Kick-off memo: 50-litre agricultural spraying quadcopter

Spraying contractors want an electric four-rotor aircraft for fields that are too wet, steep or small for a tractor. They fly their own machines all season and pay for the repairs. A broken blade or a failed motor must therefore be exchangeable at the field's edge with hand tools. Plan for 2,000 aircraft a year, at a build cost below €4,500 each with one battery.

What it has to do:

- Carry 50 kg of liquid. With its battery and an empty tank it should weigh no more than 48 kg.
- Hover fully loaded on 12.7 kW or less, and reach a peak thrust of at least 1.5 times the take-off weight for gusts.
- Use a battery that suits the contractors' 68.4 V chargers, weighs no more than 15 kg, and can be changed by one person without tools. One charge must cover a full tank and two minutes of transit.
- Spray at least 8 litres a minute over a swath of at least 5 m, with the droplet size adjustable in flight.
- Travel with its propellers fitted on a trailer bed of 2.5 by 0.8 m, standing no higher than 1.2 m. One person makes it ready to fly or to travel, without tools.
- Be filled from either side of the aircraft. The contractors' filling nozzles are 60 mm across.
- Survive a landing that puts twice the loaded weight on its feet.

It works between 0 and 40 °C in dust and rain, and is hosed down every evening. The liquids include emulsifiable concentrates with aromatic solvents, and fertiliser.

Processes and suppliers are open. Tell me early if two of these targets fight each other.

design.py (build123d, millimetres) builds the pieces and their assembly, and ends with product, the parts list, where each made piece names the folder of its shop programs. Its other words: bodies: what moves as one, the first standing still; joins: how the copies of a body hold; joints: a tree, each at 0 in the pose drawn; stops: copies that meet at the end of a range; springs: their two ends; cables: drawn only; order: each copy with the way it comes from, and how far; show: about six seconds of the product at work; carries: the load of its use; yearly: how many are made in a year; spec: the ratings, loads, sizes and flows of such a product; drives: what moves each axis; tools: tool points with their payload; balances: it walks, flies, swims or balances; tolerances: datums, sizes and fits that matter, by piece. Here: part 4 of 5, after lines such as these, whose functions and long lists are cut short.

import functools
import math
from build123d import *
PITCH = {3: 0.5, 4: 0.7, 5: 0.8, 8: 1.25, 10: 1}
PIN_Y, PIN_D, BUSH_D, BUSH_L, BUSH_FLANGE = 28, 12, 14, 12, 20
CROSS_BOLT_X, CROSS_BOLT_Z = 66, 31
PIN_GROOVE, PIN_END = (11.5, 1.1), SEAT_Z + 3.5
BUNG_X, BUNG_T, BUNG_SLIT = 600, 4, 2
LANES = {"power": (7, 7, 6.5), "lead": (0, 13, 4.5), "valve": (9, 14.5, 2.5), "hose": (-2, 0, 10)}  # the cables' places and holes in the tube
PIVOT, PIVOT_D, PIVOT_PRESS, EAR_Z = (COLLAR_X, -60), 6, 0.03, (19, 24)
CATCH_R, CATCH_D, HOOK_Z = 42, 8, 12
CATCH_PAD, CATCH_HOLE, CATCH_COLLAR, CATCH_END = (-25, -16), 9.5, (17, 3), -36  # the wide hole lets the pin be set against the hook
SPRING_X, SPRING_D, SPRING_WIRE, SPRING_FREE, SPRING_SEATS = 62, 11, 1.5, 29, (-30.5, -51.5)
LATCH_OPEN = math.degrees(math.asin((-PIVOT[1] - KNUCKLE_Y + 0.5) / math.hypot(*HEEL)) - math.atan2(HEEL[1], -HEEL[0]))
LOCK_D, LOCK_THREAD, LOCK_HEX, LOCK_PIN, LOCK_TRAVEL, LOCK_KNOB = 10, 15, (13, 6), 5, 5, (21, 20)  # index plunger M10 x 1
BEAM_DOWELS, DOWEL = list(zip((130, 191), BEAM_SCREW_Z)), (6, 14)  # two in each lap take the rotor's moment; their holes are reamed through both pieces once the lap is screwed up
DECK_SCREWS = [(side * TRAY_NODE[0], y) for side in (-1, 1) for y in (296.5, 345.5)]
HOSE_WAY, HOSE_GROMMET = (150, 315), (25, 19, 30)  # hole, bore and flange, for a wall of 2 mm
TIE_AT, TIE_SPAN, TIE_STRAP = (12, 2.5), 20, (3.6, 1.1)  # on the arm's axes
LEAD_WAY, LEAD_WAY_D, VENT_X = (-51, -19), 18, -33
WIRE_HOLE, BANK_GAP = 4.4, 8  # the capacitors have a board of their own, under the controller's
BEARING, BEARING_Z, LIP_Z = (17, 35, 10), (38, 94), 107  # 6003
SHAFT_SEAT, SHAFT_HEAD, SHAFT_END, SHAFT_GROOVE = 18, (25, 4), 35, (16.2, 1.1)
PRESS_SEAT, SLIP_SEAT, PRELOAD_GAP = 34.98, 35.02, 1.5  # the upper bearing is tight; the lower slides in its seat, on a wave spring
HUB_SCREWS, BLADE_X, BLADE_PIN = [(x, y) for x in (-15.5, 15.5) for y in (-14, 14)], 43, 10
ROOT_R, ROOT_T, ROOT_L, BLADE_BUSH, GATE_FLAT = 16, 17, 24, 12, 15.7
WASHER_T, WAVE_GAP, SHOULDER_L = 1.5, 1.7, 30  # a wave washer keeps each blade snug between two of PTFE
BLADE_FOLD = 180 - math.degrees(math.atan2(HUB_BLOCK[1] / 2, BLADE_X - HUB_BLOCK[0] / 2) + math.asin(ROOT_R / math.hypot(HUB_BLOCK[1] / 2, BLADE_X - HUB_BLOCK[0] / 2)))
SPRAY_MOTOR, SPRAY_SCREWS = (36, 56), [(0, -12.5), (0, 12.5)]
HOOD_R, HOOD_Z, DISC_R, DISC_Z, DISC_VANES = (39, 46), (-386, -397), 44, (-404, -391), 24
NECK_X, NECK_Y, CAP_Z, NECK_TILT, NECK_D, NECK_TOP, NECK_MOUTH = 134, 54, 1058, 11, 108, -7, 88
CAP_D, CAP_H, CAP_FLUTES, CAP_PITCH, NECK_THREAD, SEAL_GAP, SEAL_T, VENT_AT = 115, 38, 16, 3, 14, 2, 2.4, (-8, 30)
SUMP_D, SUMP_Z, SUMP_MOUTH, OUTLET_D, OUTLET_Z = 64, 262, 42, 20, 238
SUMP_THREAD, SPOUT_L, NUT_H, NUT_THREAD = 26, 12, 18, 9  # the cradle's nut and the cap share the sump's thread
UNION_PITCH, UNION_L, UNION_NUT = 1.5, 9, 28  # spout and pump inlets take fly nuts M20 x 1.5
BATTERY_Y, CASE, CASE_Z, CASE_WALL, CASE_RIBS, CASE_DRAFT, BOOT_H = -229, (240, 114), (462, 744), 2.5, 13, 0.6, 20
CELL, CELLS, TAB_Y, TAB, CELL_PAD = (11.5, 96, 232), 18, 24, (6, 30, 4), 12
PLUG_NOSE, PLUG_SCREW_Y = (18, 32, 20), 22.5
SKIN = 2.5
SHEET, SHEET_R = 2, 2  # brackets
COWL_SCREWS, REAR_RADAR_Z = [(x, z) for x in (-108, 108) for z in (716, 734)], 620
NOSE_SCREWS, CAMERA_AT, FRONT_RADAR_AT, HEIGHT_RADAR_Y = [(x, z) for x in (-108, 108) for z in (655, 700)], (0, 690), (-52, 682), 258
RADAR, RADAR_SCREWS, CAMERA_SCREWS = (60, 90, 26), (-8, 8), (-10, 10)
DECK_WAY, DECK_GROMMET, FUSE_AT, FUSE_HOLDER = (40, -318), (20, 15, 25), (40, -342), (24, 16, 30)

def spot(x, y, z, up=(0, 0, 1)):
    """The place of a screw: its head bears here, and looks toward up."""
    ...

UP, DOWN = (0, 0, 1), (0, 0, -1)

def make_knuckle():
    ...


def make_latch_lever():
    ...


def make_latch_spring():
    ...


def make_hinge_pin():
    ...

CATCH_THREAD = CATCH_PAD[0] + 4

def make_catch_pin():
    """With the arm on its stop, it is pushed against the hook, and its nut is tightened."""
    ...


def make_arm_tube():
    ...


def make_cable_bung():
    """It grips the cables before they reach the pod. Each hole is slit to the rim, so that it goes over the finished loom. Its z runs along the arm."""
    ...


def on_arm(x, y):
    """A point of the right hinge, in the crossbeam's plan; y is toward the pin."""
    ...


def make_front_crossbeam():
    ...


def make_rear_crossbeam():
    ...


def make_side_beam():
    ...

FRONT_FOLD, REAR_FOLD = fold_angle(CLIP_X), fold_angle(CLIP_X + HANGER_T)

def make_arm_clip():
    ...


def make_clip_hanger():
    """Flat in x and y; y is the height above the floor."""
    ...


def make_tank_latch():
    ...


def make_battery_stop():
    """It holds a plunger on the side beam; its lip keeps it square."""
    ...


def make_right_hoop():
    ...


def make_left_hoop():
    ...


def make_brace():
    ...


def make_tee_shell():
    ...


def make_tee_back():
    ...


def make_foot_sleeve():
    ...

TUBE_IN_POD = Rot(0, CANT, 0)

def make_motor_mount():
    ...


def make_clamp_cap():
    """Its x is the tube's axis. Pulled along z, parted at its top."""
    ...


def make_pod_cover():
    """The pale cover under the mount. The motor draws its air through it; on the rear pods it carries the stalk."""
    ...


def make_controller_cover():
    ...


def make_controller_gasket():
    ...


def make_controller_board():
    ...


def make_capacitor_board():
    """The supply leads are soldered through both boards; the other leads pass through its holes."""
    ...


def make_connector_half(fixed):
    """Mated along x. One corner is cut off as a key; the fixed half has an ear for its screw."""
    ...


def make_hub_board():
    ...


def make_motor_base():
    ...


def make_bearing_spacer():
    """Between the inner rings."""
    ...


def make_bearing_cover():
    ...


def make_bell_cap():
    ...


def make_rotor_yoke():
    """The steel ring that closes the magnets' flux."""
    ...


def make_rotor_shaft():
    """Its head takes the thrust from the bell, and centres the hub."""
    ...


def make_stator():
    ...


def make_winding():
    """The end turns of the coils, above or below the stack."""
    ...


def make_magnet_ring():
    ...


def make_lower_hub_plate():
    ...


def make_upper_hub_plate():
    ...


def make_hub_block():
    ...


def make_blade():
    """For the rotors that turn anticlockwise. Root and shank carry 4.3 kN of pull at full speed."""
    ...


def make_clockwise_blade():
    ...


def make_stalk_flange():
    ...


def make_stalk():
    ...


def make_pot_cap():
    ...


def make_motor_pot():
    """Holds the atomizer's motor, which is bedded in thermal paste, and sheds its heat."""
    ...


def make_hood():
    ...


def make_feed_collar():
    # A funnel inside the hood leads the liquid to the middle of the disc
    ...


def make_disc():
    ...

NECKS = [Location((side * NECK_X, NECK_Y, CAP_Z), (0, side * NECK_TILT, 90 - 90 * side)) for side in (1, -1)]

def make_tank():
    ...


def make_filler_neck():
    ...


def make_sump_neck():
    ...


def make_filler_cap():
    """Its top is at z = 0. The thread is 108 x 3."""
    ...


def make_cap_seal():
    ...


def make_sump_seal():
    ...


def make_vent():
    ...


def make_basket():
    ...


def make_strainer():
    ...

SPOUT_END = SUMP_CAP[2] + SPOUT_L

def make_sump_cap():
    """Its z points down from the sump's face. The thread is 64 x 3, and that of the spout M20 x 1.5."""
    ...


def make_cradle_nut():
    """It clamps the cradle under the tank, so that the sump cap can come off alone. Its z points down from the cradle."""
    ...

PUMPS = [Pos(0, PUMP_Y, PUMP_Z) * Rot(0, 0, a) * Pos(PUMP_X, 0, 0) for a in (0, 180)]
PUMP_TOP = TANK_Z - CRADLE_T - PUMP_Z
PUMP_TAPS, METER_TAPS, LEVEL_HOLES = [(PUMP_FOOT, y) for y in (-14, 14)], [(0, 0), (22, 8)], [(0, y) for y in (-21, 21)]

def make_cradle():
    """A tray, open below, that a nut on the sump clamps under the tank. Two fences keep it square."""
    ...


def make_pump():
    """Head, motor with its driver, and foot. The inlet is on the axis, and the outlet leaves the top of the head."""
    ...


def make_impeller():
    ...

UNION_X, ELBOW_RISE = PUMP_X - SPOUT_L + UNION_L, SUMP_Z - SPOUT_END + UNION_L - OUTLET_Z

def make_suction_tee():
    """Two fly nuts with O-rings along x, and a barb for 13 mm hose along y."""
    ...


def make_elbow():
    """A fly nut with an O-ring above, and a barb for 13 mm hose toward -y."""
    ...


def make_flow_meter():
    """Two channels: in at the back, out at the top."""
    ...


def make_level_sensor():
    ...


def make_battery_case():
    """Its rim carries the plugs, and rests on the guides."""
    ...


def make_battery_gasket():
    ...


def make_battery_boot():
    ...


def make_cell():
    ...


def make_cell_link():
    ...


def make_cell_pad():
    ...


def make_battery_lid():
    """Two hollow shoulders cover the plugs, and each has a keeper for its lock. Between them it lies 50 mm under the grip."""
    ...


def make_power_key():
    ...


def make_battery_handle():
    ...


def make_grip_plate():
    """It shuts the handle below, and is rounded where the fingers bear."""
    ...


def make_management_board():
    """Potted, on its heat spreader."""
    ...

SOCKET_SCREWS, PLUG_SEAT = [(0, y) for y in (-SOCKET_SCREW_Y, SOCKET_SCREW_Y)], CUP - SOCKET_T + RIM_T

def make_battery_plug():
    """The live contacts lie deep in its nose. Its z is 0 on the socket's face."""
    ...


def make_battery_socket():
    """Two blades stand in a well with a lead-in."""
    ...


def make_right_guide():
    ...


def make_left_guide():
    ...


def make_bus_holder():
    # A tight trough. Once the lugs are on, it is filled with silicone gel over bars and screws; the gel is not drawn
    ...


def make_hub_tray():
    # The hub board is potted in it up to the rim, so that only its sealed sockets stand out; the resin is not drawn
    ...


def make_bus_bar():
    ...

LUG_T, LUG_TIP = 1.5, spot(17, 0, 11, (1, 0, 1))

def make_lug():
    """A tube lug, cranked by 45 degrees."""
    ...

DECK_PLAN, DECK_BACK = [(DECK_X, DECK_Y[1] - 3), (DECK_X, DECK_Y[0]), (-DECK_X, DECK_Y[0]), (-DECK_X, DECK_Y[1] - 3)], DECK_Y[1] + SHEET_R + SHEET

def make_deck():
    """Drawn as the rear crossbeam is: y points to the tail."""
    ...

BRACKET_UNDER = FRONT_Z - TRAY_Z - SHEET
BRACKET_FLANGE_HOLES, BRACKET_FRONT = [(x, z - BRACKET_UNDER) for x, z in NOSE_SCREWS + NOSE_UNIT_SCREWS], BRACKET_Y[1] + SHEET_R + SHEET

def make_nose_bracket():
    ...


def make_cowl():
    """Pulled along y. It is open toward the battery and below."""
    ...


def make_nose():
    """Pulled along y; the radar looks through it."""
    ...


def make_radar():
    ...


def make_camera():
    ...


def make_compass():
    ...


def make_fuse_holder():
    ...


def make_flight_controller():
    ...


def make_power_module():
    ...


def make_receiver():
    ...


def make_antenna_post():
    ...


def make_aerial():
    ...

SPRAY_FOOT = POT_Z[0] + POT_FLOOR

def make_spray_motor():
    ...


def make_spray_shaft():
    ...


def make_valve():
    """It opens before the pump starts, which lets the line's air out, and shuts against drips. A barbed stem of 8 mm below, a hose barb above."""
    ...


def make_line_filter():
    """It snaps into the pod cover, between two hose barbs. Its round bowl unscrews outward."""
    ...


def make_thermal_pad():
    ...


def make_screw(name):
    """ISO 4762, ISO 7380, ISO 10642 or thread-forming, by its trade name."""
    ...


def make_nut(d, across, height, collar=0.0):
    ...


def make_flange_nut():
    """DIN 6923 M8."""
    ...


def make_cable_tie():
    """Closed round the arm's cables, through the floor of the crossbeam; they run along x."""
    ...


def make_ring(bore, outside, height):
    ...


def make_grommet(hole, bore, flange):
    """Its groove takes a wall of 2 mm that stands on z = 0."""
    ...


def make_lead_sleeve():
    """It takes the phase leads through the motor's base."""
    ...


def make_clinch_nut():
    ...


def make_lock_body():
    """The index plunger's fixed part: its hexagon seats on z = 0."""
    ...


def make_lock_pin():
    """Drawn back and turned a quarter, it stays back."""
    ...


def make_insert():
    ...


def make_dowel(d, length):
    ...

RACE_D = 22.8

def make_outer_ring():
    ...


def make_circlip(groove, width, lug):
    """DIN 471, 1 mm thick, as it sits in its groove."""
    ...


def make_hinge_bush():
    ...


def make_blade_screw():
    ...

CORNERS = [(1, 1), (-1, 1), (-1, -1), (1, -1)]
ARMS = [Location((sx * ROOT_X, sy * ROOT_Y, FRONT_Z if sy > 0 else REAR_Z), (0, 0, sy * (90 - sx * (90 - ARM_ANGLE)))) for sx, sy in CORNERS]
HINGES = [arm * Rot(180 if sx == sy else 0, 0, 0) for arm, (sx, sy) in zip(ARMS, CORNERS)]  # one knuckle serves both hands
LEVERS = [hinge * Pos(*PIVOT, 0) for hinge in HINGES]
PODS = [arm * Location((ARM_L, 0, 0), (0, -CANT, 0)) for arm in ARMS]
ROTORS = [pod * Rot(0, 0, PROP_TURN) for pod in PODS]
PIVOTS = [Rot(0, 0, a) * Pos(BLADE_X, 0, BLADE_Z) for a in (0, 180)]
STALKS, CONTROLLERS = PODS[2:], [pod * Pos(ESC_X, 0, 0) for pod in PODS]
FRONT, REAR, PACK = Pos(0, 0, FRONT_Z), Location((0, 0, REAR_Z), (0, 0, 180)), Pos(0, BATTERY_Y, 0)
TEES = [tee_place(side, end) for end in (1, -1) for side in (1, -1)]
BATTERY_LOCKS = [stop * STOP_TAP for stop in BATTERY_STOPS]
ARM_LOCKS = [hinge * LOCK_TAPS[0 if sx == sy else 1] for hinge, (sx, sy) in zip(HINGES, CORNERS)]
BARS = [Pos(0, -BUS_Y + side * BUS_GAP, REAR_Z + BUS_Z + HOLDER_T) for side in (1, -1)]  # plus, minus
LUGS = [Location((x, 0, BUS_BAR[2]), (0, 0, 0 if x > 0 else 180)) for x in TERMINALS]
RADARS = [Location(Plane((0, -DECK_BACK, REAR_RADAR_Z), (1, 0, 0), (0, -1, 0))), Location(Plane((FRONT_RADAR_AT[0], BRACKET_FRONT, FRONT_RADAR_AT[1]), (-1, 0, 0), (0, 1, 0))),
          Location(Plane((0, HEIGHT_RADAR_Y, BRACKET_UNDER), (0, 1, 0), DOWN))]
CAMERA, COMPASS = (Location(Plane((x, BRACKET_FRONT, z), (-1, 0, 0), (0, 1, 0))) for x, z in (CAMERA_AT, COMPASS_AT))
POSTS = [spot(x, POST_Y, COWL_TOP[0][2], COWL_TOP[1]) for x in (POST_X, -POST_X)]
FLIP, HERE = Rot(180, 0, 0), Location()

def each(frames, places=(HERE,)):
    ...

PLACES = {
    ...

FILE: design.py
    "Nose bracket": [Pos(0, 0, BRACKET_UNDER)], "Bracket screw": [spot(x, y, BRACKET_UNDER, DOWN) for x, y in DECK_SCREWS],
    "Radar": RADARS, "Radar screw": each(RADARS, [spot(0, y, -SHEET, DOWN) for y in RADAR_SCREWS]),
    "Camera": [CAMERA], "Camera screw": each([CAMERA], [spot(0, y, -SHEET, DOWN) for y in CAMERA_SCREWS]),
    "Compass": [COMPASS], "Compass screw": each([COMPASS], [spot(0, y, -SHEET, DOWN) for y in CAMERA_SCREWS]),
    "Cowl": [HERE], "Cowl screw": [spot(x, SHEET - DECK_BACK, z, (0, 1, 0)) for x, z in COWL_SCREWS],
    "Antenna post": POSTS, "Post nut": each(POSTS, [spot(0, 0, -SKIN, DOWN)]),
    "Nose": [HERE], "Nose screw": [spot(x, BRACKET_FRONT - SHEET, z, (0, -1, 0)) for x, z in NOSE_SCREWS],
}

# Each screw that goes into a tapped hole is set with medium threadlocker.
SCREWS = {
    "Beam screw": "ISO10642 M5x14", "Clip screw": "ISO10642 M5x14", "Clip foot screw": "ISO10642 M5x10", "Hanger screw": "ISO7380 M5x10", "Leg bolt": "ISO4762 M5x45", "Tee bolt": "ISO4762 M4x40",
    "Cross bolt": "ISO4762 M5x60", "Clamp screw": "ISO4762 M5x16", "Cover screw": "ISO7380 M4x12", "Controller screw": "ISO4762 M3x10", "Board screw": "ISO7380 M3x16",
    "Connector screw": "ISO7380 M3x10", "Stop screw": "ISO7380 M5x12", "Tray screw": "ISO7380 M4x8", "Fuse screw": "ISO7380 M4x8", "Compass screw": "ISO7380 M4x8",
    "Motor screw": "ISO4762 M5x16", "Bearing cover screw": "ISO7380 M3x8", "Yoke screw": "ISO7380 M3x6", "Hub screw": "ISO7380 M5x50",
    "Flange screw": "TAPPING 4.2x19", "Pot bolt": "ISO4762 M4x55", "Stalk bolt": "ISO4762 M4x45", "Hood screw": "ISO4762 M3x10", "Collar screw": "TAPPING 2.9x9.5",
    "Latch screw": "ISO7380 M4x10", "Pump screw": "ISO7380 M4x12", "Meter screw": "ISO7380 M4x8", "Sensor screw": "TAPPING 3.5x9.5",
    "Management screw": "TAPPING 3.5x13", "Handle screw": "TAPPING 4.2x19", "Lid screw": "TAPPING 3.5x13", "Plug screw": "ISO10642 M4x10",
    "Guide screw": "ISO7380 M4x12", "Socket screw": "ISO10642 M3x10", "Holder screw": "ISO7380 M4x12", "Bar screw": "TAPPING 2.9x13", "Terminal screw": "ISO7380 M5x8",
    "Deck screw": "ISO7380 M4x8", "Hub board screw": "TAPPING 2.9x6.5", "Bracket screw": "ISO7380 M4x8", "Radar screw": "ISO7380 M4x8", "Camera screw": "ISO7380 M4x8",
    "Cowl screw": "TAPPING 4.2x19", "Nose screw": "TAPPING 4.2x19",
}


def copies(name, piece):
    return [place * piece for place in PLACES[name]]


def screws(name):
    return copies(name, make_screw(SCREWS[name]))


if __name__ == "__main__":
    assembly = Compound(children=[
        *copies("Front crossbeam", make_front_crossbeam()),  # Front crossbeam
        *copies("Rear crossbeam", make_rear_crossbeam()),  # Rear crossbeam
        *copies("Side beam", make_side_beam()),  # Side beam
        *screws("Beam screw"),  # Beam screw
        *copies("Beam dowel", make_dowel(*DOWEL)),  # Beam dowel
        *copies("Hinge bush", make_hinge_bush()),  # Hinge bush
        *copies("Catch pin", make_catch_pin()),  # Catch pin
        *copies("Catch nut", make_flange_nut()),  # Catch nut
        *copies("Cable tie", make_cable_tie()),  # Cable tie
        *copies("Clip hanger", make_clip_hanger()),  # Clip hanger
        *screws("Hanger screw"),  # Hanger screw
        *copies("Arm clip", make_arm_clip()),  # Arm clip
        *screws("Clip screw"),  # Clip screw
        *screws("Clip foot screw"),  # Clip foot screw
        *copies("Right hoop", make_right_hoop()),  # Right hoop
        *copies("Left hoop", make_left_hoop()),  # Left hoop
        *copies("Foot sleeve", make_foot_sleeve()),  # Foot sleeve
        *screws("Leg bolt"),  # Leg bolt
        *copies("Leg nut", make_nut(5, 8, 6.2, 1.5)),  # Leg nut
        *copies("Brace", make_brace()),  # Brace
        *copies("Tee shell", make_tee_shell()),  # Tee shell
        *copies("Tee back", make_tee_back()),  # Tee back
        *screws("Tee bolt"),  # Tee bolt
        *copies("Tee nut", make_nut(4, 7, 5, 1.2)),  # Tee nut
        *copies("Aerial", make_aerial()),  # Aerial
        *copies("Knuckle", make_knuckle()),  # Knuckle
        *copies("Arm tube", make_arm_tube()),  # Arm tube
        *copies("Cable bung", make_cable_bung()),  # Cable bung
        *screws("Cross bolt"),  # Cross bolt
        *copies("Hinge pin", make_hinge_pin()),  # Hinge pin
        *copies("Pin circlip", make_circlip(PIN_GROOVE[0], 1.8, 3.3)),  # Pin circlip
        *copies("Latch lever", make_latch_lever()),  # Latch lever
        *copies("Latch spring", make_latch_spring()),  # Latch spring
        *copies("Lever pin", make_dowel(PIVOT_D, 50)),  # Lever pin
        *copies("Arm lock", make_lock_body()),  # Arm lock
        *copies("Arm lock pin", make_lock_pin()),  # Arm lock pin
        *copies("Motor mount", make_motor_mount()),  # Motor mount
        *copies("Clamp cap", make_clamp_cap()),  # Clamp cap
        *screws("Clamp screw"),  # Clamp screw
        *copies("Pod cover", make_pod_cover()),  # Pod cover
        *screws("Cover screw"),  # Cover screw
        *copies("Controller cover", make_controller_cover()),  # Controller cover
        *copies("Controller gasket", make_controller_gasket()),  # Controller gasket
        *screws("Controller screw"),  # Controller screw
        *copies("Controller board", make_controller_board()),  # Controller board
        *copies("Thermal pad", make_thermal_pad()),  # Thermal pad
        *copies("Board spacer", make_ring(3.2, 6, BANK_GAP)),  # Board spacer
        *copies("Capacitor board", make_capacitor_board()),  # Capacitor board
        *screws("Board screw"),  # Board screw
        *copies("Supply socket", make_connector_half(True)),  # Supply socket
        *copies("Supply plug", make_connector_half(False)),  # Supply plug
        *copies("Phase socket", make_connector_half(True)),  # Phase socket
        *copies("Phase plug", make_connector_half(False)),  # Phase plug
        *screws("Connector screw"),  # Connector screw
        *copies("Motor base", make_motor_base()),  # Motor base
        *screws("Motor screw"),  # Motor screw
        *copies("Lead sleeve", make_lead_sleeve()),  # Lead sleeve
        *copies("Bearing outer ring", make_outer_ring()),  # Bearing outer ring
        *copies("Bearing inner ring", make_ring(BEARING[0], RACE_D, BEARING[2])),  # Bearing inner ring
        *copies("Bearing spacer", make_bearing_spacer()),  # Bearing spacer
        *copies("Bearing spring", make_ring(29, SLIP_SEAT, PRELOAD_GAP)),  # Bearing spring
        *copies("Bearing cover", make_bearing_cover()),  # Bearing cover
        *screws("Bearing cover screw"),  # Bearing cover screw
        *copies("Stator", make_stator()),  # Stator
        *copies("Winding", make_winding()),  # Winding
        *copies("Bell cap", make_bell_cap()),  # Bell cap
        *copies("Rotor yoke", make_rotor_yoke()),  # Rotor yoke
        *copies("Magnet ring", make_magnet_ring()),  # Magnet ring
        *screws("Yoke screw"),  # Yoke screw
        *copies("Rotor shaft", make_rotor_shaft()),  # Rotor shaft
        *copies("Shaft circlip", make_circlip(SHAFT_GROOVE[0], 2.3, 3.8)),  # Shaft circlip
        *copies("Lower hub plate", make_lower_hub_plate()),  # Lower hub plate
        *copies("Hub block", make_hub_block()),  # Hub block
        *copies("Upper hub plate", make_upper_hub_plate()),  # Upper hub plate
        *screws("Hub screw"),  # Hub screw
        *copies("Blade", make_blade()),  # Blade
        *copies("Clockwise blade", make_clockwise_blade()),  # Clockwise blade
        *copies("Blade bush", make_ring(BLADE_PIN, BLADE_BUSH, 15)),  # Blade bush
        *copies("Blade washer", make_ring(10.5, 20, WASHER_T)),  # Blade washer
        *copies("Wave washer", make_ring(10.5, 21, WAVE_GAP)),  # Wave washer
        *copies("Blade screw", make_blade_screw()),  # Blade screw
        *copies("Stalk flange", make_stalk_flange()),  # Stalk flange
        *screws("Flange screw"),  # Flange screw
        *copies("Stalk", make_stalk()),  # Stalk
        *screws("Pot bolt"),  # Pot bolt
        *screws("Stalk bolt"),  # Stalk bolt
        *copies("Stalk nut", make_nut(4, 7, 5, 1.2)),  # Stalk nut
        *copies("Pot cap", make_pot_cap()),  # Pot cap
        *copies("Motor pot", make_motor_pot()),  # Motor pot
        *copies("Hood", make_hood()),  # Hood
        *copies("Feed collar", make_feed_collar()),  # Feed collar
        *screws("Collar screw"),  # Collar screw
        *copies("Valve", make_valve()),  # Valve
        *copies("Line filter", make_line_filter()),  # Line filter
        *copies("Atomizer motor", make_spray_motor()),  # Atomizer motor
        *copies("Atomizer shaft", make_spray_shaft()),  # Atomizer shaft
        *screws("Hood screw"),  # Hood screw
        *copies("Disc", make_disc()),  # Disc
        *copies("Disc seat", make_ring(5.3, 10, 1)),  # Disc seat
        *copies("Disc washer", make_ring(3.2, 9, 0.8)),  # Disc washer
        *copies("Disc nut", make_nut(3, 5.5, 4, 1)),  # Disc nut
        *copies("Tank", make_tank()),  # Tank
        *copies("Filler neck", make_filler_neck()),  # Filler neck
        *copies("Sump neck", make_sump_neck()),  # Sump neck
        *copies("Tank latch", make_tank_latch()),  # Tank latch
        *screws("Latch screw"),  # Latch screw
        *copies("Filler cap", make_filler_cap()),  # Filler cap
        *copies("Cap seal", make_cap_seal()),  # Cap seal
        *copies("Vent", make_vent()),  # Vent
        *copies("Basket", make_basket()),  # Basket
        *copies("Sump cap", make_sump_cap()),  # Sump cap
        *copies("Sump seal", make_sump_seal()),  # Sump seal
        *copies("Strainer", make_strainer()),  # Strainer
        *copies("Elbow", make_elbow()),  # Elbow
        *copies("Cradle", make_cradle()),  # Cradle
        *copies("Cradle nut", make_cradle_nut()),  # Cradle nut
        *copies("Pump", make_pump()),  # Pump
        *copies("Impeller", make_impeller()),  # Impeller
        *copies("Suction tee", make_suction_tee()),  # Suction tee
        *screws("Pump screw"),  # Pump screw
        *copies("Flow meter", make_flow_meter()),  # Flow meter
        *screws("Meter screw"),  # Meter screw
        *copies("Level sensor", make_level_sensor()),  # Level sensor
        *screws("Sensor screw"),  # Sensor screw
        *copies("Battery case", make_battery_case()),  # Battery case
        *copies("Battery boot", make_battery_boot()),  # Battery boot
        *copies("Battery lid", make_battery_lid()),  # Battery lid
        *copies("Battery handle", make_battery_handle()),  # Battery handle
        *copies("Grip plate", make_grip_plate()),  # Grip plate
        *copies("Battery gasket", make_battery_gasket()),  # Battery gasket
        *copies("Cell", make_cell()),  # Cell
        *copies("Cell link", make_cell_link()),  # Cell link
        *copies("Cell pad", make_cell_pad()),  # Cell pad
        *copies("Management board", make_management_board()),  # Management board
        *copies("Power key", make_power_key()),  # Power key
        *screws("Management screw"),  # Management screw
        *screws("Handle screw"),  # Handle screw
        *screws("Lid screw"),  # Lid screw
        *copies("Battery plug", make_battery_plug()),  # Battery plug
        *screws("Plug screw"),  # Plug screw
        *copies("Battery stop", make_battery_stop()),  # Battery stop
        *screws("Stop screw"),  # Stop screw
        *copies("Battery lock", make_lock_body()),  # Battery lock
        *copies("Battery lock pin", make_lock_pin()),  # Battery lock pin
        *copies("Right guide", make_right_guide()),  # Right guide
        *copies("Left guide", make_left_guide()),  # Left guide
        *screws("Guide screw"),  # Guide screw
        *copies("Battery socket", make_battery_socket()),  # Battery socket
        *copies("Socket insert", make_insert()),  # Socket insert
        *screws("Socket screw"),  # Socket screw
        *copies("Bus holder", make_bus_holder()),  # Bus holder
        *screws("Holder screw"),  # Holder screw
        *copies("Bus bar", make_bus_bar()),  # Bus bar
        *screws("Bar screw"),  # Bar screw
        *copies("Lug", make_lug()),  # Lug
        *screws("Terminal screw"),  # Terminal screw
        *copies("Deck", make_deck()),  # Deck
        *screws("Deck screw"),  # Deck screw
        *copies("Deck grommet", make_grommet(*DECK_GROMMET)),  # Deck grommet
        *copies("Hose grommet", make_grommet(*HOSE_GROMMET)),  # Hose grommet
        *copies("Clinch nut", make_clinch_nut()),  # Clinch nut
        *copies("Hub tray", make_hub_tray()),  # Hub tray
        *screws("Tray screw"),  # Tray screw
        *copies("Hub board", make_hub_board()),  # Hub board
        *screws("Hub board screw"),  # Hub board screw
        *copies("Flight controller", make_flight_controller()),  # Flight controller
        *copies("Receiver", make_receiver()),  # Receiver
        *copies("Power module", make_power_module()),  # Power module
        *copies("Feed fuse", make_fuse_holder()),  # Feed fuse
        *screws("Fuse screw"),  # Fuse screw
        *copies("Nose bracket", make_nose_bracket()),  # Nose bracket
        *screws("Bracket screw"),  # Bracket screw
        *copies("Radar", make_radar()),  # Radar
        *screws("Radar screw"),  # Radar screw
        *copies("Camera", make_camera()),  # Camera
        *screws("Camera screw"),  # Camera screw
        *copies("Compass", make_compass()),  # Compass
        *screws("Compass screw"),  # Compass screw
        *copies("Cowl", make_cowl()),  # Cowl
        *screws("Cowl screw"),  # Cowl screw
        *copies("Antenna post", make_antenna_post()),  # Antenna post
        *copies("Post nut", make_nut(12, 18, 6)),  # Post nut
        *copies("Nose", make_nose()),  # Nose
        *screws("Nose screw"),  # Nose screw
    ])


# The product

ALL = (0, 1)  # (k, n): the k-th of n equal sets of a piece's copies
OUT, BACK, AHEAD = (1, 0, 0), (0, -1, 0), (0, 1, 0)
BLADES = [("Blade", "Clockwise blade")[k % 2] for k in range(4)]


def numbers(name, share):
    k, sets = share
    return range(k * len(PLACES[name]) // sets, (k + 1) * len(PLACES[name]) // sets)


def names(pieces, share=ALL):
    return [f"{name}-{n + 1}" for name in pieces.split(", ") for n in numbers(name, share)]


def at(place, x=0.0, y=0.0, z=0.0):
    return [round(v, 3) for v in (place * Pos(x, y, z)).position]


def heading(place, way=UP):
    return [round(v, 6) + 0.0 for v in (place * Pos(*way)).position - place.position]


def pairs(first, second, how):
    """Joins each copy of the first piece to the copy of the second that it stands on."""
    many, few = names(first), names(second)
    return [[name, few[n * len(few) // len(many)], how] for n, name in enumerate(many)]


def made(material, finish, **more):
    return {"material": material, "finish": finish, **more}


def bought(name, material, finish, grams, **more):
    return {"bought": name, "material": material, "finish": finish, "grams": grams, **more}


def thread(male, d, start, end, pitch=None):
    return {"male": male, "d": d, "pitch": pitch or PITCH[d], "from": list(start), "to": list(end)}


def holes(d, points, z, depth):
    return [thread(False, d, (x, y, z), (x, y, z + depth)) for x, y in points]


CAST, ALLOY, NYLON, STEEL = "aluminium A380", "aluminium 6061-T6", "PA6-GF30", "alloy steel 42CrMo4"
BLACK, CHARCOAL, BLACK_PLASTIC, PALE, GREY, NATURAL = "#1c1c1e paint", "#2e2f32 paint", "#1e1e20 plastic", "#e6e7e8 plastic", "#8a8c90 plastic", "#dcdddd plastic"
ANODISED = "#1c1c1e anodised"

MADE = {
    "Front crossbeam": made(CAST, BLACK), "Rear crossbeam": made(CAST, BLACK), "Side beam": made("aluminium 6063-T6", ANODISED),
    "Clip hanger": made(ALLOY, ANODISED), "Tank latch": made("aluminium 6063-T6", ANODISED), "Battery stop": made("aluminium 6063-T6", ANODISED),
    "Arm clip": made("TPU", BLACK_PLASTIC),  # 72 Shore D: it holds the folded tube with 60 N
    "Right hoop": made(ALLOY, BLACK), "Left hoop": made(ALLOY, BLACK), "Brace": made(ALLOY, ANODISED),
    "Tee shell": made(NYLON, BLACK_PLASTIC), "Tee back": made(NYLON, BLACK_PLASTIC), "Foot sleeve": made("rubber EPDM", "black rubber"),
    "Knuckle": made(CAST, BLACK), "Hinge pin": made(STEEL, "nickel"), "Catch pin": made(STEEL, "blackened steel", threads=[thread(True, CATCH_D, (0, 0, CATCH_THREAD), (0, 0, CATCH_END))]),
    "Latch lever": made(CAST, CHARCOAL), "Latch spring": made("stainless steel 304", "stainless steel"),
    "Cable bung": made("rubber EPDM", "black rubber"),
    "Motor mount": made(CAST, BLACK), "Clamp cap": made(CAST, BLACK), "Pod cover": made(NYLON, PALE),
    "Controller cover": made(CAST, BLACK), "Controller gasket": made("silicone", "black rubber"), "Controller board": made("FR4", "green"), "Capacitor board": made("FR4", "green"),
    "Motor base": made(CAST, BLACK), "Bearing spacer": made(ALLOY, "aluminium"), "Bearing cover": made(NYLON, BLACK_PLASTIC),
    "Bell cap": made(CAST, BLACK), "Rotor yoke": made("mild steel S235", CHARCOAL), "Rotor shaft": made(STEEL, "steel"),
    "Lower hub plate": made(ALLOY, ANODISED), "Hub block": made("aluminium 6063-T6", ANODISED), "Upper hub plate": made(ALLOY, ANODISED),
    "Blade": made(NYLON, "#3a3b3e plastic"), "Clockwise blade": made(NYLON, "#3a3b3e plastic"),
    "Stalk flange": made(NYLON, "#b4b6b9 plastic"), "Stalk": made(ALLOY, ANODISED), "Pot cap": made(NYLON, BLACK_PLASTIC), "Motor pot": made(ALLOY, ANODISED),
    "Hood": made("acetal (POM)", BLACK_PLASTIC), "Feed collar": made("acetal (POM)", BLACK_PLASTIC), "Disc": made("acetal (POM)", BLACK_PLASTIC),
    "Tank": made("HDPE", NATURAL), **{name: made("HDPE", NATURAL, threads=[thread(True, d, (0, 0, 0), (0, 0, -length), CAP_PITCH)])
                                      for name, d, length in (("Filler neck", NECK_D, NECK_THREAD), ("Sump neck", SUMP_D, SUMP_THREAD))},
    "Filler cap": made("PP", BLACK_PLASTIC, threads=[thread(False, NECK_D, (0, 0, NECK_TOP), (0, 0, NECK_TOP - NECK_THREAD), CAP_PITCH)]), "Cap seal": made("rubber FKM", "black rubber"),
    "Sump cap": made("PP", BLACK_PLASTIC, threads=[thread(False, SUMP_D, (0, 0, 0), (0, 0, -NECK_THREAD), CAP_PITCH), thread(True, OUTLET_D, (0, 0, SPOUT_END), (0, 0, SPOUT_END - UNION_L - 1), UNION_PITCH)]),
    "Sump seal": made("rubber FKM", "black rubber"),
    "Cradle": made(NYLON, BLACK_PLASTIC), "Cradle nut": made("PP", BLACK_PLASTIC, threads=[thread(False, SUMP_D, (0, 0, NUT_H - NUT_THREAD), (0, 0, NUT_H), CAP_PITCH)]),
    "Battery case": made("PC-ABS V0", "#38393c plastic"), "Battery boot": made("rubber EPDM", "black rubber"), "Battery lid": made("PC-ABS V0", "#55575b plastic"), "Battery handle": made(NYLON, "#6a6c70 plastic"),
    "Grip plate": made(NYLON, "#6a6c70 plastic"), "Battery gasket": made("foam", "black foam"),  # closed-cell EPDM
    "Cell link": made("copper", "copper"), "Cell pad": made("foam", "black foam"), "Right guide": made(NYLON, BLACK_PLASTIC), "Left guide": made(NYLON, BLACK_PLASTIC),
    "Bus holder": made("PA6-GF30 V0", BLACK_PLASTIC), "Bus bar": made("copper", "copper"), "Hub board": made("FR4", "green"), "Hub tray": made("PC-ABS V0", BLACK_PLASTIC),
    "Deck": made("aluminium 5052-H32", ANODISED), "Nose bracket": made("aluminium 5052-H32", ANODISED), "Cowl": made("ASA", PALE), "Nose": made("ASA", PALE),
}

WOUND_STATOR = "wound stator 122 x 24, 36 slots, 45 rpm/V, 68.4 V 120 A peak"
PUMP_UNIT = "impeller pump with brushless motor and driver, 68.4 V 100 W, 8 L/min"
SPRAY_UNIT = "sealed brushless motor 36 x 56 with driver, 68.4 V 300 W, 16000 rpm"
LINED = "mild steel strip with sintered bronze and PTFE lining"
PLUNGER = "short index plunger, thread M10x1 x 15, 5 mm pin with 5 mm of travel and a rest position"
SUPPLY_PAIR = "keyed latching connector pair, two poles and three signal pins, 100 V 70 A, 150 A for 10 s"
PHASE_PAIR = "keyed latching connector pair, three poles, 100 V 80 A, 150 A for 10 s"
BOUGHT = {
    **{name: {"bought": size} for name, size in SCREWS.items()},
    "Yoke screw": {"bought": SCREWS["Yoke screw"], "finish": "stainless steel"},
    "Compass screw": {"bought": SCREWS["Compass screw"], "finish": "stainless steel"},
    "Lever pin": {"bought": f"ISO2338 {PIVOT_D}x50"}, "Beam dowel": {"bought": f"ISO2338 {DOWEL[0]}x{DOWEL[1]}"},
    **{name: bought(PLUNGER, "zinc steel", "zinc steel", 10, threads=[thread(True, LOCK_D, (0, 0, -1), (0, 0, -LOCK_THREAD))]) for name in ("Arm lock", "Battery lock")},
    **{name: bought(PLUNGER, "steel pin, blackened, with a pa6 knob", "black", 10) for name in ("Arm lock pin", "Battery lock pin")},
    **{f"{name} {half}": bought(pair, "PA6 and copper", BLACK_PLASTIC, 18) for name, pair in (("Supply", SUPPLY_PAIR), ("Phase", PHASE_PAIR)) for half in ("socket", "plug")},
    "Board spacer": bought(f"aluminium round spacer M3 x {BANK_GAP}, plain, outside 6", "aluminium", "plain aluminium", 0.44),
    "Disc seat": {"bought": "ISO7089 M5", "finish": "stainless steel"}, "Disc washer": bought("large washer M3, 3.2 x 9 x 0.8, ISO 7093", "stainless steel", "stainless steel", 0.35),
    "Catch nut": bought("serrated flange nut M8, class 8, zinc plated, DIN 6923", "steel, class 8", "zinc steel", 7.9, threads=holes(8, [(0, 0)], 0, 8)),
    "Cable tie": bought("cable tie 3.6 x 150", "PA66", BLACK_PLASTIC, 0.6, flexible=True),
    "Leg nut": {"bought": "ISO7040 M5"}, "Tee nut": {"bought": "ISO10511 M4"}, "Stalk nut": {"bought": "ISO10511 M4"}, "Disc nut": {"bought": "ISO10511 M3"}, "Post nut": {"bought": "ISO4035 M12"},
    "Socket insert": {"bought": "INSERT M3x6"}, "Clinch nut": {"bought": "CLINCH M4"},
    "Bearing outer ring": {"bought": "BEARING 6003"}, "Bearing inner ring": {"bought": "BEARING 6003"},
    "Pin circlip": bought("shaft circlip DIN 471 12 x 1, groove 11.5 x 1.1", "spring steel", "blackened spring steel", 0.5),
    "Shaft circlip": bought("shaft circlip DIN 471 17 x 1, groove 16.2 x 1.1", "spring steel", "blackened spring steel", 0.8),
    "Hinge bush": bought("flanged composite bush 12 x 14 x 12, flange 20", LINED, "tin-plated steel", 4.9),
    "Blade bush": bought("wrapped composite bush 10 x 12 x 15", LINED, "tin-plated steel", 3.9),
    "Blade washer": bought("ptfe washer M10, 10.5 x 20 x 1.5", "ptfe", "white plastic", 0.8),
    "Wave washer": bought("wave washer 10.5 x 21 x 1, free height 2.1 to 4.2, DIN 137 B", "spring steel", "zinc steel", 2),
    "Bearing spring": bought("bearing preload wave spring 29 x 35 x 0.4, overlap type that clings in its bore, free height 3, 100 N at 1.5", "spring steel", "blackened spring steel", 1),
    "Blade screw": bought("low-head shoulder screw 10 x 30, M8 x 8, 12.9", "alloy steel 12.9", "blackened steel", 27, threads=[thread(True, 8, (0, 0, 0), (0, 0, -8))]),
    "Arm tube": bought("roll-wrapped carbon tube 50 x 46, cut and drilled", "carbon-epoxy", "#303134 plastic", 305),
    "Stator": bought(WOUND_STATOR, "electrical steel", "steel", 900), "Winding": bought(WOUND_STATOR, "copper", "copper", 130),
    "Magnet ring": bought("ring of 42 NdFeB magnets N45SH, 129 x 24", "NdFeB", "nickel", 180),
    "Thermal pad": bought("thermal gap pad 42 x 62 x 1.2, 6 W/mK", "silicone", "grey rubber", 9),
    "Atomizer motor": bought(SPRAY_UNIT, "aluminium", BLACK, 190, threads=holes(3, SPRAY_SCREWS, SPRAY_FOOT, 6)),
    "Atomizer shaft": bought(SPRAY_UNIT, "stainless steel", "stainless steel", 18, threads=[thread(True, 3, (0, 0, DISC_Z[0] + 0.5), (0, 0, DISC_Z[0] - 6))]),
    "Valve": bought("coaxial solenoid valve 8 mm, normally closed, direct acting, 0 to 4 bar, 12 V 4 W", "acetal and stainless steel", PALE, 65),
    "Line filter": bought("snap-in line filter 8 mm, 80 mesh", "PP", PALE, 18),
    "Lead sleeve": bought(f"sleeve grommet {LEAD_WAY_D} x 5", "silicone", "black rubber", 0.8),
    "Deck grommet": bought("open grommet 20 x 15 x 2", "rubber EPDM", "black rubber", 2),
    "Hose grommet": bought("open grommet 25 x 19 x 2", "rubber EPDM", "black rubber", 3),
    "Vent": bought("snap-in breather valve 5 mm", "rubber FKM", "grey rubber", 1),
    "Basket": bought("filler strainer basket 88 mm, 30 mesh", "PP", "white plastic", 30), "Strainer": bought("snap-in suction strainer 42 mm, 50 mesh", "PP", "white plastic", 9),
    "Elbow": bought("elbow with fly nut M20 x 1.5, FKM O-ring and 13 mm barb", "acetal", BLACK_PLASTIC, 15, threads=[thread(False, OUTLET_D, (0, 0, ELBOW_RISE), (0, 0, ELBOW_RISE - UNION_L), UNION_PITCH)]),
    "Suction tee": bought("tee with two fly nuts M20 x 1.5, FKM O-rings and 13 mm barb", "acetal", BLACK_PLASTIC, 18,
                          threads=[thread(False, OUTLET_D, (side * UNION_X, 0, 0), (side * (UNION_X - UNION_L), 0, 0), UNION_PITCH) for side in (1, -1)]),
    "Pump": bought(PUMP_UNIT, "PPS and aluminium", BLACK_PLASTIC, 340, threads=[*holes(4, PUMP_TAPS, PUMP_TOP, -10), thread(True, OUTLET_D, (-SPOUT_L, 0, 0), (-1, 0, 0), UNION_PITCH)]),
    "Impeller": bought(PUMP_UNIT, "PPS", BLACK_PLASTIC, 50),
    "Flow meter": bought("two-channel ultrasonic flow meter 12 V, 10 L/min", "PP", "#38393c plastic", 120, threads=holes(4, METER_TAPS, 0, 8)),
    "Level sensor": bought("capacitive level sensor 12 V", "ABS", BLACK_PLASTIC, 16),
    "Cell": bought("lithium pouch cell 3.8 V 30 Ah, 8 C, 15 C for 10 s", "lithium polymer with nickel-plated copper tabs", "aluminium", 610),
    "Management board": bought("battery management board 18S 250 A, 450 A for 10 s, with electronic switch, fuse, cell protection and thermistors", "aluminium", BLACK, 420),
    "Power key": bought("self-adhesive membrane key with four charge lamps, 44 x 18", "PET", "#55575b plastic", 2),
    "Battery plug": bought("two-pole touch-proof plug with panel seal, 100 V 150 A, 250 A for 10 s", "PA6 and copper", BLACK_PLASTIC, 70, threads=holes(4, [(0, -PLUG_SCREW_Y), (0, PLUG_SCREW_Y)], PLUG_SEAT, 7)),
    "Battery socket": bought("two-pole shrouded socket with blades that float 1 mm, 100 V 150 A, 250 A for 10 s", "PA6 and copper", BLACK_PLASTIC, 65),
    "Lug": bought("tube lug M5, 45 degrees, 10 mm2", "copper", "tin-plated steel", 4),
    "Flight controller": bought("flight controller with inertial unit and RTK receiver, IP67, 12 V 6 W", "aluminium", CHARCOAL, 110),
    "Compass": bought("compass with CAN, IP67, 12 V 0.5 W", "PC", BLACK_PLASTIC, 20, threads=holes(4, [(0, y) for y in CAMERA_SCREWS], 0, 8)),
    "Feed fuse": bought("sealed fuse holder with fuse 20 A 125 V DC", "PA6", BLACK_PLASTIC, 18, threads=holes(4, [(0, 0)], 0, 8)),
    "Receiver": bought("radio receiver with video link 2.4 GHz, IP67, 12 V 6 W", "aluminium", BLACK, 35),
    "Power module": bought("power module TEN40-11012WIRH, 36 to 160 V in, 12 V 3.3 A", "aluminium", BLACK, 40),
    "Radar": bought("radar 24 GHz with CAN, 12 V 3 W", "PC", "#38393c plastic", 110, threads=holes(4, [(0, y) for y in RADAR_SCREWS], 0, 8)),
    "Camera": bought("pilot's camera 12 V 2 W", "aluminium", BLACK, 35, threads=holes(4, [(0, y) for y in CAMERA_SCREWS], 0, 8)),
    "Antenna post": bought("helical RTK antenna with M12 stud", "ASA", GREY, 32, threads=[thread(True, 12, (0, 0, 0), (0, 0, -11), 1.75)]),
    "Aerial": bought("rod aerial 2.4 GHz with M5 stud", "TPU", BLACK_PLASTIC, 20, threads=[thread(True, 5, (0, 0, 0), (0, 0, -6))]),
}

ON_ARM = ("Knuckle, Arm tube, Cable bung, Cross bolt, Hinge pin, Pin circlip, Latch spring, Lever pin, Arm lock, Motor mount, Clamp cap, Clamp screw, Pod cover, Cover screw, Controller cover, "
          "Controller gasket, Controller screw, Controller board, Thermal pad, Board spacer, Capacitor board, Board screw, Supply socket, Supply plug, Phase socket, Phase plug, Connector screw, "
          "Motor base, Motor screw, Lead sleeve, Bearing outer ring, Bearing spring, Bearing cover, Bearing cover screw, Stator, Winding")
ON_STALK = "Stalk flange, Flange screw, Stalk, Pot bolt, Stalk bolt, Stalk nut, Pot cap, Motor pot, Hood, Feed collar, Collar screw, Valve, Line filter, Atomizer motor, Hood screw"
ON_ROTOR = ("Bell cap, Rotor yoke, Magnet ring, Yoke screw, Rotor shaft, Shaft circlip, Bearing inner ring, Bearing spacer, Lower hub plate, Hub block, Upper hub plate, Hub screw, "
            "Blade washer, Wave washer, Blade screw")
IN_BATTERY = ("Battery case, Battery boot, Battery gasket, Battery lid, Battery handle, Grip plate, Cell, Cell link, Cell pad, Management board, Power key, Management screw, Handle screw, "
              "Lid screw, Battery plug, Plug screw")

bodies = {"frame": ["Rear crossbeam-1"], "battery": names(IN_BATTERY)}
joints, stops, springs, drives = [], [], [], []


def joint(name, kind, on, moves, members, place, way=UP, **more):
    bodies[moves] = members
    joints.append({"name": name, "type": kind, "on": on, "moves": moves, "at": at(place), "axis": heading(place, way), **more})


def drive(name, by, rated, peak, rpm):
    drives.append({"joint": name, "by": by, "rated": rated, "peak": peak, "speed": rpm * 6, "brake": False})


for k, hinge in enumerate(HINGES):
    n, own, rear = k + 1, (k, 4), k > 1
    arm, lever, rotor, fold = f"arm {n}", f"lever {n}", f"rotor {n}", REAR_FOLD if rear else FRONT_FOLD
    first = {name: value for m in ({n, 4 - k} if rear else {n}) for name, value in ((f"lock {m}", LOCK_TRAVEL), (f"latch {m}", LATCH_OPEN))} | ({f"fold {4 - k}": FRONT_FOLD} if rear else {})
    joint(f"fold {n}", "hinge", "frame", arm, names(ON_ARM, own) + (names(ON_STALK, (k - 2, 2)) if rear else []), hinge * Pos(0, PIN_Y, 0),
          range=[0, fold], after=first, holds_by=[f"Latch lever-{n}", f"Catch pin-{n}"])  # folded, its clip holds it
    joint(f"latch {n}", "hinge", arm, lever, [f"Latch lever-{n}"], LEVERS[k], DOWN, range=[0, LATCH_OPEN], after={f"lock {n}": LOCK_TRAVEL})
    joint(f"lock {n}", "slide", arm, f"lock pin {n}", [f"Arm lock pin-{n}"], ARM_LOCKS[k], range=[0, LOCK_TRAVEL])
    joint(f"spin {n}", "hinge", arm, rotor, names(ON_ROTOR, own), PODS[k])
    drive(f"spin {n}", [f"Stator-{n}", f"Magnet ring-{n}"], 15, 25, 2450)
    stops += [{"joint": f"fold {n}", "at": 0, "between": [f"Knuckle-{n}", "Rear crossbeam-1" if rear else "Front crossbeam-1"]},
              {"joint": f"fold {n}", "at": fold, "between": [f"Arm tube-{n}", f"Arm clip-{n}"]},
              {"joint": f"latch {n}", "at": 0, "between": [f"Latch lever-{n}", f"Catch pin-{n}"]},
              {"joint": f"latch {n}", "at": LATCH_OPEN, "between": [f"Latch lever-{n}", f"Knuckle-{n}"]}]
    springs.append({"copy": f"Latch spring-{n}", "from": [lever, at(hinge, SPRING_X, SPRING_SEATS[1])], "to": [arm, at(hinge, SPRING_X, SPRING_SEATS[0])]})
    for i, blade in enumerate(names(BLADES[k], (k // 2, 2))):
        m = 2 * k + i + 1
        joint(f"pivot {m}", "hinge", rotor, f"blade {m}", [blade, f"Blade bush-{m}"], ROTORS[k] * PIVOTS[i], range=[-BLADE_FOLD, BLADE_FOLD], holds_by=[f"Blade washer-{2 * m}", blade])  # pressed by the wave washer
        stops += [{"joint": f"pivot {m}", "at": end, "between": [blade, f"Hub block-{n}"]} for end in (-BLADE_FOLD, BLADE_FOLD)]

for k in range(2):
    n, own = k + 1, (k, 2)
    joint(f"atomizer {n}", "hinge", f"arm {n + 2}", f"disc {n}", names("Atomizer shaft, Disc, Disc seat, Disc washer, Disc nut", own), STALKS[k] * Pos(0, 0, DISC_Z[0]))
    drive(f"atomizer {n}", [f"Atomizer motor-{n}", f"Atomizer shaft-{n}"], 0.09, 0.18, 16000)  # the meter holds each head to 5 L/min, which it flings at 5,300 rpm on rated torque and 10,600 on peak
    joint(f"pump {n}", "hinge", "frame", f"impeller {n}", [f"Impeller-{n}"], PUMPS[k], OUT)
    drive(f"pump {n}", [f"Pump-{n}", f"Impeller-{n}"], 0.1, 0.2, 9000)
    joint(f"fill {n}", "screw", "frame", f"cap {n}", names("Filler cap, Cap seal, Vent", own), NECKS[k], pitch=CAP_PITCH, range=[0, 360 * (NECK_THREAD + 1) / CAP_PITCH], comes_out=True)
    joint(f"battery lock {n}", "slide", "frame", f"battery lock pin {n}", [f"Battery lock pin-{n}"], BATTERY_LOCKS[k], range=[0, LOCK_TRAVEL])
joint("battery", "slide", "frame", "battery", bodies["battery"], PACK * Pos(0, 0, CASE_Z[1]), range=[0, 400], comes_out=True,
      after={f"battery lock {n}": LOCK_TRAVEL for n in (1, 2)}, holds_by=["Battery lock pin-1", "Battery lid-1"])
stops.append({"joint": "battery", "at": 0, "between": ["Battery case-1", "Right guide-1"]})

joins = [*pairs("Hinge bush", "Front crossbeam, Rear crossbeam", "press"), *pairs("Cable tie", "Front crossbeam, Rear crossbeam", "tie"), *pairs("Beam dowel", "Front crossbeam, Rear crossbeam", "press"),
         *[[f"Beam dowel-{n + 1}", f"Side beam-{1 if place.position.X > 0 else 2}", "press"] for n, place in enumerate(PLACES["Beam dowel"])],
         *pairs("Foot sleeve", "Right hoop, Left hoop", "glue"), *pairs("Arm tube", "Knuckle", "glue"), *pairs("Hinge pin", "Knuckle", "press"), *pairs("Lever pin", "Knuckle", "press"),
         *pairs("Cable bung", "Arm tube", "press"), *pairs("Lead sleeve", "Motor base", "press"), *pairs("Deck grommet", "Deck", "snap"), *pairs("Hose grommet", "Rear crossbeam", "snap"),
         *pairs("Motor mount", "Arm tube", "clamp"), *pairs("Clamp cap", "Arm tube", "clamp"),
         *pairs("Bearing outer ring", "Motor base", "press")[1::2], *pairs("Bearing spring", "Motor base", "press"), *pairs("Bearing inner ring", "Rotor shaft", "press"), *pairs("Rotor shaft", "Bell cap", "press"),
         *pairs("Stator", "Motor base", "glue"), *pairs("Magnet ring", "Rotor yoke", "glue"), *pairs("Stalk", "Stalk flange", "press"), *pairs("Stalk", "Pot cap", "press"),
         *pairs("Pin circlip", "Hinge pin", "snap"), *pairs("Shaft circlip", "Rotor shaft", "snap"),
         *[[f"Blade bush-{2 * k + i + 1}", blade, "press"] for k in range(4) for i, blade in enumerate(names(BLADES[k], (k // 2, 2)))],
         *pairs("Valve", "Hood", "snap"), *[[f"Line filter-{n}", f"Pod cover-{n + 2}", "snap"] for n in (1, 2)], *pairs("Vent", "Filler cap", "snap"), *pairs("Cap seal", "Filler cap", "press"),
         *pairs("Filler neck, Sump neck", "Tank", "weld"), *pairs("Basket", "Filler neck", "rests"), *pairs("Strainer", "Sump neck", "snap"), *pairs("Sump seal", "Sump cap", "press"), *pairs("Thermal pad", "Controller cover", "glue"),
         *pairs("Battery boot", "Battery case", "glue"), *pairs("Power key", "Battery lid", "glue"),
         *pairs("Cell", "Battery case", "glue"),  # a worn battery is exchanged whole
         ["Cell pad-1", "Cell-1", "glue"], ["Cell pad-2", f"Cell-{CELLS}", "glue"],
         *[[f"Cell link-{n}", f"Cell-{n + i}", "solder"] for n in range(1, CELLS) for i in (0, 1)],
         *pairs("Socket insert", "Right guide, Left guide", "press"), *pairs("Clinch nut", "Deck", "press"), *pairs("Power module", "Hub board", "solder"),
         *pairs("Flight controller", "Deck", "glue"), *pairs("Receiver", "Flight controller", "glue")]  # by damping foam tape


# Order of assembly

def put(name, share=ALL, way=UP, travel=30):
    """One step for each direction that the copies come from; way is in the piece's own axes."""
    steps = {}
    for n in numbers(name, share):
        steps.setdefault(tuple(heading(PLACES[name][n], way)), []).append(f"{name}-{n + 1}")
    return [{"put": members, "from": list(direction), "travel": travel} for direction, members in steps.items()]


def screw_in(name, share=ALL):
    return put(name, share, UP, float(SCREWS[name].split("x")[1]) + 2)


def together(members, place, way=UP, travel=30):
    return [{"put": members, "from": heading(place, way), "travel": travel}]


def group(name, steps, place=HERE, way=UP, travel=30):
    return [{"group": name, "steps": steps}, *together([f"@{name}"], place, way, travel)]


def motor_steps(k):
    own, pod, n = (k, 4), PODS[k], k + 1
    bearing = lambda m, travel: together([f"Bearing outer ring-{m}", f"Bearing inner ring-{m}"], pod, DOWN, travel)
    yoke = put("Rotor yoke", own) + put("Magnet ring", own, DOWN, 40)
    bell = put("Bell cap", own) + put("Rotor shaft", own, UP, 100) + group(f"yoke {n}", yoke, pod, DOWN, 15) + screw_in("Yoke screw", own)
    # A sleeve backs the upper inner ring while the shaft is pressed in, and the lower bearing goes on by its inner ring: no pressing passes through the balls.
    return (put("Motor base", own) + put("Lead sleeve", own, DOWN, 25) + bearing(2 * n, 75) + together(names("Stator, Winding", own), pod, UP, 50) + group(f"bell {n}", bell, pod, UP, 80)
            + put("Bearing spacer", own, DOWN, 65) + bearing(2 * n - 1, 15) + put("Shaft circlip", own, DOWN, 5) + put("Bearing spring", own, DOWN, 5)
            + put("Bearing cover", own, DOWN, 10) + screw_in("Bearing cover screw", own))


def stalk_steps(k):
    own, pod = (k, 2), STALKS[k]
    hood = put("Hood", own) + put("Valve", own, UP, 18)
    head = (put("Motor pot", own) + together(names("Atomizer motor, Atomizer shaft", own), pod, UP, 160) + group(f"hood {k + 1}", hood, pod, DOWN, 130) + screw_in("Hood screw", own)
            + put("Feed collar", own, DOWN, 35) + screw_in("Collar screw", own) + put("Disc seat", own, DOWN, 25) + put("Disc", own, DOWN, 25)
            + put("Disc washer", own, UP, 8) + put("Disc nut", own, UP, 8))
    # Flange and cap are pressed onto the bare tube, in a fixture that lines their bolt holes up.
    stalk = put("Stalk flange", own) + put("Stalk", own, DOWN, 55) + put("Pot cap", own, DOWN, 40)
    return (group(f"stalk {k + 1}", stalk, pod, DOWN, 20) + screw_in("Flange screw", own) + put("Line filter", own, DOWN, 100) + screw_in("Stalk bolt", own)
            + group(f"atomizer {k + 1}", head, pod, DOWN, 40) + screw_in("Pot bolt", own) + put("Stalk nut", own, UP, 12))


def arm_steps(k):
    own, pod, n = (k, 4), PODS[k], k + 1
    # Both boards get their leads and plug halves on the bench. These pass through the deck's windows, and are mated under it.
    boards = put("Controller board", own) + put("Board spacer", own, UP, 10) + put("Capacitor board", own, UP, 10)
    controller = put("Controller cover", own) + put("Thermal pad", own, DOWN, 45) + group(f"boards {n}", boards, pod, DOWN, 45) + screw_in("Board screw", own)
    mount = (put("Motor mount", own) + put("Controller gasket", own, UP, 10) + group(f"controller {n}", controller, pod, UP, 10) + screw_in("Controller screw", own)
             + group(f"motor {n}", motor_steps(k), pod, UP, 70) + screw_in("Motor screw", own))
    plugs = [step for name in ("Supply", "Phase") for step in together(names(f"{name} socket, {name} plug", own), pod, DOWN, 60)] + screw_in("Connector screw", own)
    cover = put("Pod cover", own) + (stalk_steps(k - 2) if k > 1 else [])
    return (put("Knuckle", own) + group(f"tube {n}", put("Arm tube", own) + put("Cable bung", own, UP, 115), HINGES[k], OUT, 70) + screw_in("Cross bolt", own)
            + put("Latch spring", own, DOWN, 30) + put("Latch lever", own, BACK, 45) + put("Lever pin", own, UP, 55) + together(names("Arm lock, Arm lock pin", own), ARM_LOCKS[k], UP, 25)
            + group(f"pod {n}", mount, pod * TUBE_IN_POD, OUT, 80) + put("Clamp cap", own, DOWN, 35) + screw_in("Clamp screw", own)
            + plugs + group(f"pod cover {n}", cover, pod, DOWN, 20) + screw_in("Cover screw", own))


def hang_arm(k):
    """It goes in beside its place, so that the hook passes the catch pin, and then across."""
    moves = [[round(length * v, 3) for v in heading(HINGES[k], way)] for way, length in ((AHEAD, CATCH_D + 1), (OUT, 80))]
    return [{"group": f"arm {k + 1}", "steps": arm_steps(k)}, {"put": [f"@arm {k + 1}"], "path": moves}]


def propeller_steps(k):
    own = (k, 4)
    washers = lambda i: together(names("Blade washer", own)[i::2], PODS[k], UP, 10)
    blades = [step for i in range(2) for step in group(f"blade {2 * k + i + 1}", put(BLADES[k], (k // 2 * 2 + i, 4)) + put("Blade bush", (2 * k + i, 8), UP, 20), PODS[k])]
    return put("Lower hub plate", own) + put("Hub block", own) + washers(0) + blades + washers(1) + put("Wave washer", own) + put("Upper hub plate", own) + screw_in("Hub screw", own) + put("Blade screw", own, UP, 42)


def guide_steps(k):
    own = (k, 2)
    return put(("Right guide", "Left guide")[k]) + put("Socket insert", own, UP, 8) + put("Battery socket", own, UP, 40) + screw_in("Socket screw", own)


def hoop_steps(k):
    hoop = ("Right hoop", "Left hoop")[k]
    return put(hoop) + [{"put": [sleeve], "along": f"{hoop}-1"} for sleeve in names("Foot sleeve", (k, 2))]


def tee_steps(side):
    """The inner (-1) or outer (1) halves of the four tees."""
    halves = [("Tee shell", UP) if tee.z_axis.direction.Y * tee.position.Y * side > 0 else ("Tee back", DOWN) for tee in TEES]
    return [step for k, (name, way) in enumerate(halves) for step in put(name, (k, 4), way)]


def cap_steps(k):
    return put("Filler cap", (k, 2)) + put("Cap seal", (k, 2), DOWN, 40) + put("Vent", (k, 2), UP, 8)


pump_steps = put("Suction tee") + [step for k in range(2) for step in together(names("Pump, Impeller", (k, 2)), PUMPS[k], OUT, 15)]
cradle_steps = (put("Cradle") + put("Flow meter") + screw_in("Meter screw") + group("pumps", pump_steps, HERE, DOWN, 60) + screw_in("Pump screw")
                + put("Level sensor", ALL, DOWN, 55) + screw_in("Sensor screw"))
tank_steps = (put("Tank") + put("Filler neck") + put("Sump neck") + group("cradle", cradle_steps, HERE, DOWN, 60) + put("Cradle nut", ALL, UP, 50) + put("Strainer", ALL, UP, 65)
              + group("sump", put("Sump cap") + put("Sump seal", ALL, DOWN) + put("Elbow", ALL, DOWN, 20), HERE, DOWN, 50))
lid_steps = (put("Battery lid") + put("Power key") + put("Grip plate") + put("Battery handle") + screw_in("Handle screw")
             + put("Management board", ALL, DOWN) + screw_in("Management screw"))
stack_steps = [step for k in range(CELLS) for step in put("Cell", (k, CELLS), UP, 240)] + put("Cell link") + put("Cell pad")
battery_steps = (put("Battery case") + put("Battery boot", ALL, DOWN) + put("Battery plug") + screw_in("Plug screw") + group("cells", stack_steps, HERE, UP, 310)
                 + put("Battery gasket", ALL, UP, 35) + group("lid", lid_steps, HERE, UP, 40) + screw_in("Lid screw"))
hub_steps = put("Hub tray") + group("hub board", put("Hub board") + put("Power module")) + screw_in("Hub board screw")
deck_steps = (put("Deck") + put("Deck grommet") + put("Clinch nut", ALL, UP, 10) + group("hub", hub_steps) + screw_in("Tray screw") + put("Feed fuse") + screw_in("Fuse screw")
              + put("Flight controller") + put("Receiver") + put("Radar", (0, 3)) + screw_in("Radar screw", (0, 3)))
lock_steps = [step for k in range(2) for step in together(names("Battery lock, Battery lock pin", (k, 2)), BATTERY_LOCKS[k], UP, 25)]
locks_drawn = {name: [LOCK_TRAVEL * v for v in heading(place)] for name, place in zip(names("Battery lock pin"), BATTERY_LOCKS)}
bracket_steps = put("Nose bracket") + put("Camera") + screw_in("Camera screw") + put("Compass") + screw_in("Compass screw") + [step for k in (1, 2) for step in put("Radar", (k, 3)) + screw_in("Radar screw", (k, 3))]

order = (put("Rear crossbeam") + put("Hose grommet", ALL, DOWN) + put("Side beam", ALL, OUT) + put("Front crossbeam", ALL, AHEAD, 100) + screw_in("Beam screw") + put("Beam dowel", ALL, UP, 16)
         + put("Hinge bush", ALL, UP, 14) + put("Battery stop") + screw_in("Stop screw") + lock_steps
         + put("Clip hanger") + screw_in("Hanger screw") + put("Arm clip", ALL, OUT) + screw_in("Clip screw") + screw_in("Clip foot screw")
         + [step for k in range(2) for step in group(f"hoop {k + 1}", hoop_steps(k), HERE, DOWN, 70)] + screw_in("Leg bolt") + put("Leg nut", ALL, UP, 14)
         + tee_steps(-1) + put("Brace") + tee_steps(1) + screw_in("Tee bolt") + put("Tee nut", ALL, UP, 12)
         + put("Bus holder", ALL, UP, 50) + screw_in("Holder screw") + put("Bus bar", ALL, UP, 50) + screw_in("Bar screw") + put("Lug", ALL, UP, 50) + screw_in("Terminal screw")
         + [step for k in range(2) for step in group(f"guide {k + 1}", guide_steps(k), HERE, UP, 110)] + screw_in("Guide screw")
         + put("Catch pin") + [step for k in range(4) for step in hang_arm(k)]
         + put("Hinge pin", ALL, UP, 75) + put("Pin circlip", ALL, DOWN, 8) + put("Catch nut", ALL, UP, 45) + [{"put": names("Cable tie"), "in_place": "tied"}] + put("Aerial", ALL, UP, 10)
         + group("deck", deck_steps, HERE, UP, 110) + screw_in("Deck screw") + group("nose bracket", bracket_steps, HERE, DOWN) + screw_in("Bracket screw")
         + group("cowl", put("Cowl") + put("Antenna post") + put("Post nut", ALL, UP, 12), HERE, BACK, 190) + screw_in("Cowl screw")
         + group("tank", tank_steps, HERE, UP, 650) + put("Tank latch") + screw_in("Latch screw") + put("Nose", ALL, AHEAD, 180) + screw_in("Nose screw")
         + put("Basket", ALL, UP, 95) + [step for k in range(2) for step in group(f"cap {k + 1}", cap_steps(k), NECKS[k], UP, 35)]
         + [step for k in range(4) for step in propeller_steps(k)]
         + [{"group": "battery", "steps": battery_steps}, {"put": ["@battery"], "from": list(UP), "travel": 400, "aside": locks_drawn}])


# Cables and hoses
# Main rail: 68.4 V, 185 A in a loaded hover, from 18 cells through leads of 25 mm2 and the management board (450 A for 10 s). The key on the battery
#   works its electronic switch, which isolates the aircraft (there is no wired stop button; a radio command cuts the motors). Two plugs feed the bus bars.
#   Each motor controller has a pair of 10 mm2 leads and a signal cable from the hub board, which meet in one plug under the motor; a second plug there takes
#   the three phase leads of 6 mm2 to the stator. By its shunts it holds the phases to 120 A and its draw to 105 A, so that full thrust and spray take 432 A;
#   a comparator cuts its own bridge at 150 A. The motors have neither encoder nor brake.
# Spray rail: 68.4 V, 12 A, from the bus bars through a 20 A fuse and leads of 2.5 mm2 to the hub board, which has a fused outlet with a speed signal
#   for each pump (1.5 A) and atomizer (4.4 A). Their drivers are built in.
# Avionics rail: 12 V, 3.3 A, from the power module on the hub board to the flight controller, the receiver with its camera, the three radars and the compass (CAN),
#   the flow meter, the level sensor and the two valves (0.33 A each, switched by the hub board). The two posts go to the flight controller, the two aerials to the receiver.
# An ear clamp holds each hose on its barb, heat-shrink seals each lug's barrel, a braided sleeve covers each arm's bundle from the tie to the bung,
#   and silicone shuts the controller's bay round its leads; none is drawn

RED, DARK, HOSE = "red rubber", "black rubber", "black plastic"
PACK_D, POWER_D, PHASE_D, SIGNAL_D, LEAD_D, FEED_D, THIN_D, HOSE_D = 10, 6.5, 5.5, 4, 4.5, 3.6, 2.5, 10
COIL = (115, 11, 90, 5)  # start, radius, lead and turns: the bundle winds along the tube with 117 mm to spare, of which folding takes 68
BUNDLE = {"power": (2.3, 3.3), "lead": (-2.6, 7.6), "valve": (7.5, 0), "hose": (-5.3, 0)}  # the cables' places in it
cables = []


def cable(d, finish, *runs):
    """runs: (body, points). At each point the cable heads from the one before to the one after."""
    stations = [(body, Vector(point)) for body, points in runs for point in points]
    through = []
    for n, (body, point) in enumerate(stations):
        before, after = stations[max(n - 1, 0)][1], stations[min(n + 1, len(stations) - 1)][1]
        way = ((point - before).normalized() if n else Vector()) + ((after - point).normalized() if n + 1 < len(stations) else Vector())
        through.append([body, [round(v, 2) for v in point], [round(v, 3) for v in way.normalized()]])
    cables.append({"d": d, "finish": finish, "through": through})


def on_side(side, points, shift=(0, 0, 0)):
    return [(side * (x + shift[0]), y + shift[1], z + shift[2]) for x, y, z in points]


def within(place, points):
    return [at(place, *point) for point in points]


def lane(k, stations, y, z):
    """Through the hinge of an arm, past its cross bolt."""
    sx, sy = CORNERS[k]
    return [(sx * u, sy * v, ARMS[k].position.Z + z) for x in stations for u, v in [on_arm(x, y)]]


def along_arm(k, kind, level, end, pod_points):
    """The frame's and the arm's run from the hinge to the pod; level is 1 above the tube's axis and -1 below, end is the cable's place in the tube's mouth."""
    y, z = LANES[kind][0], level * LANES[kind][1]
    (start, radius, lead, turns), (u, v) = COIL, BUNDLE[kind]
    coil = [point for n in range(4 * turns + 1) for a in [n * math.pi / 2] for point in lane(k, [start + n * lead / 4], u + radius * math.cos(a), level * v + radius * math.sin(a))]
    beyond = lane(k, [BUNG_X - 10, BUNG_X + 15], y, z) + within(PODS[k] * TUBE_IN_POD, [(-66, *end)]) + within(PODS[k], pod_points)
    return [("frame", lane(k, [TIE_AT[0]], y, z)), (f"arm {k + 1}", lane(k, [CROSS_BOLT_X], y, z) + coil + beyond)]


def from_lug(side, pole, terminal):
    tip = BARS[pole] * LUGS[terminal + (3 if side < 0 else 0)] * LUG_TIP
    return [at(tip), at(tip, z=4)]
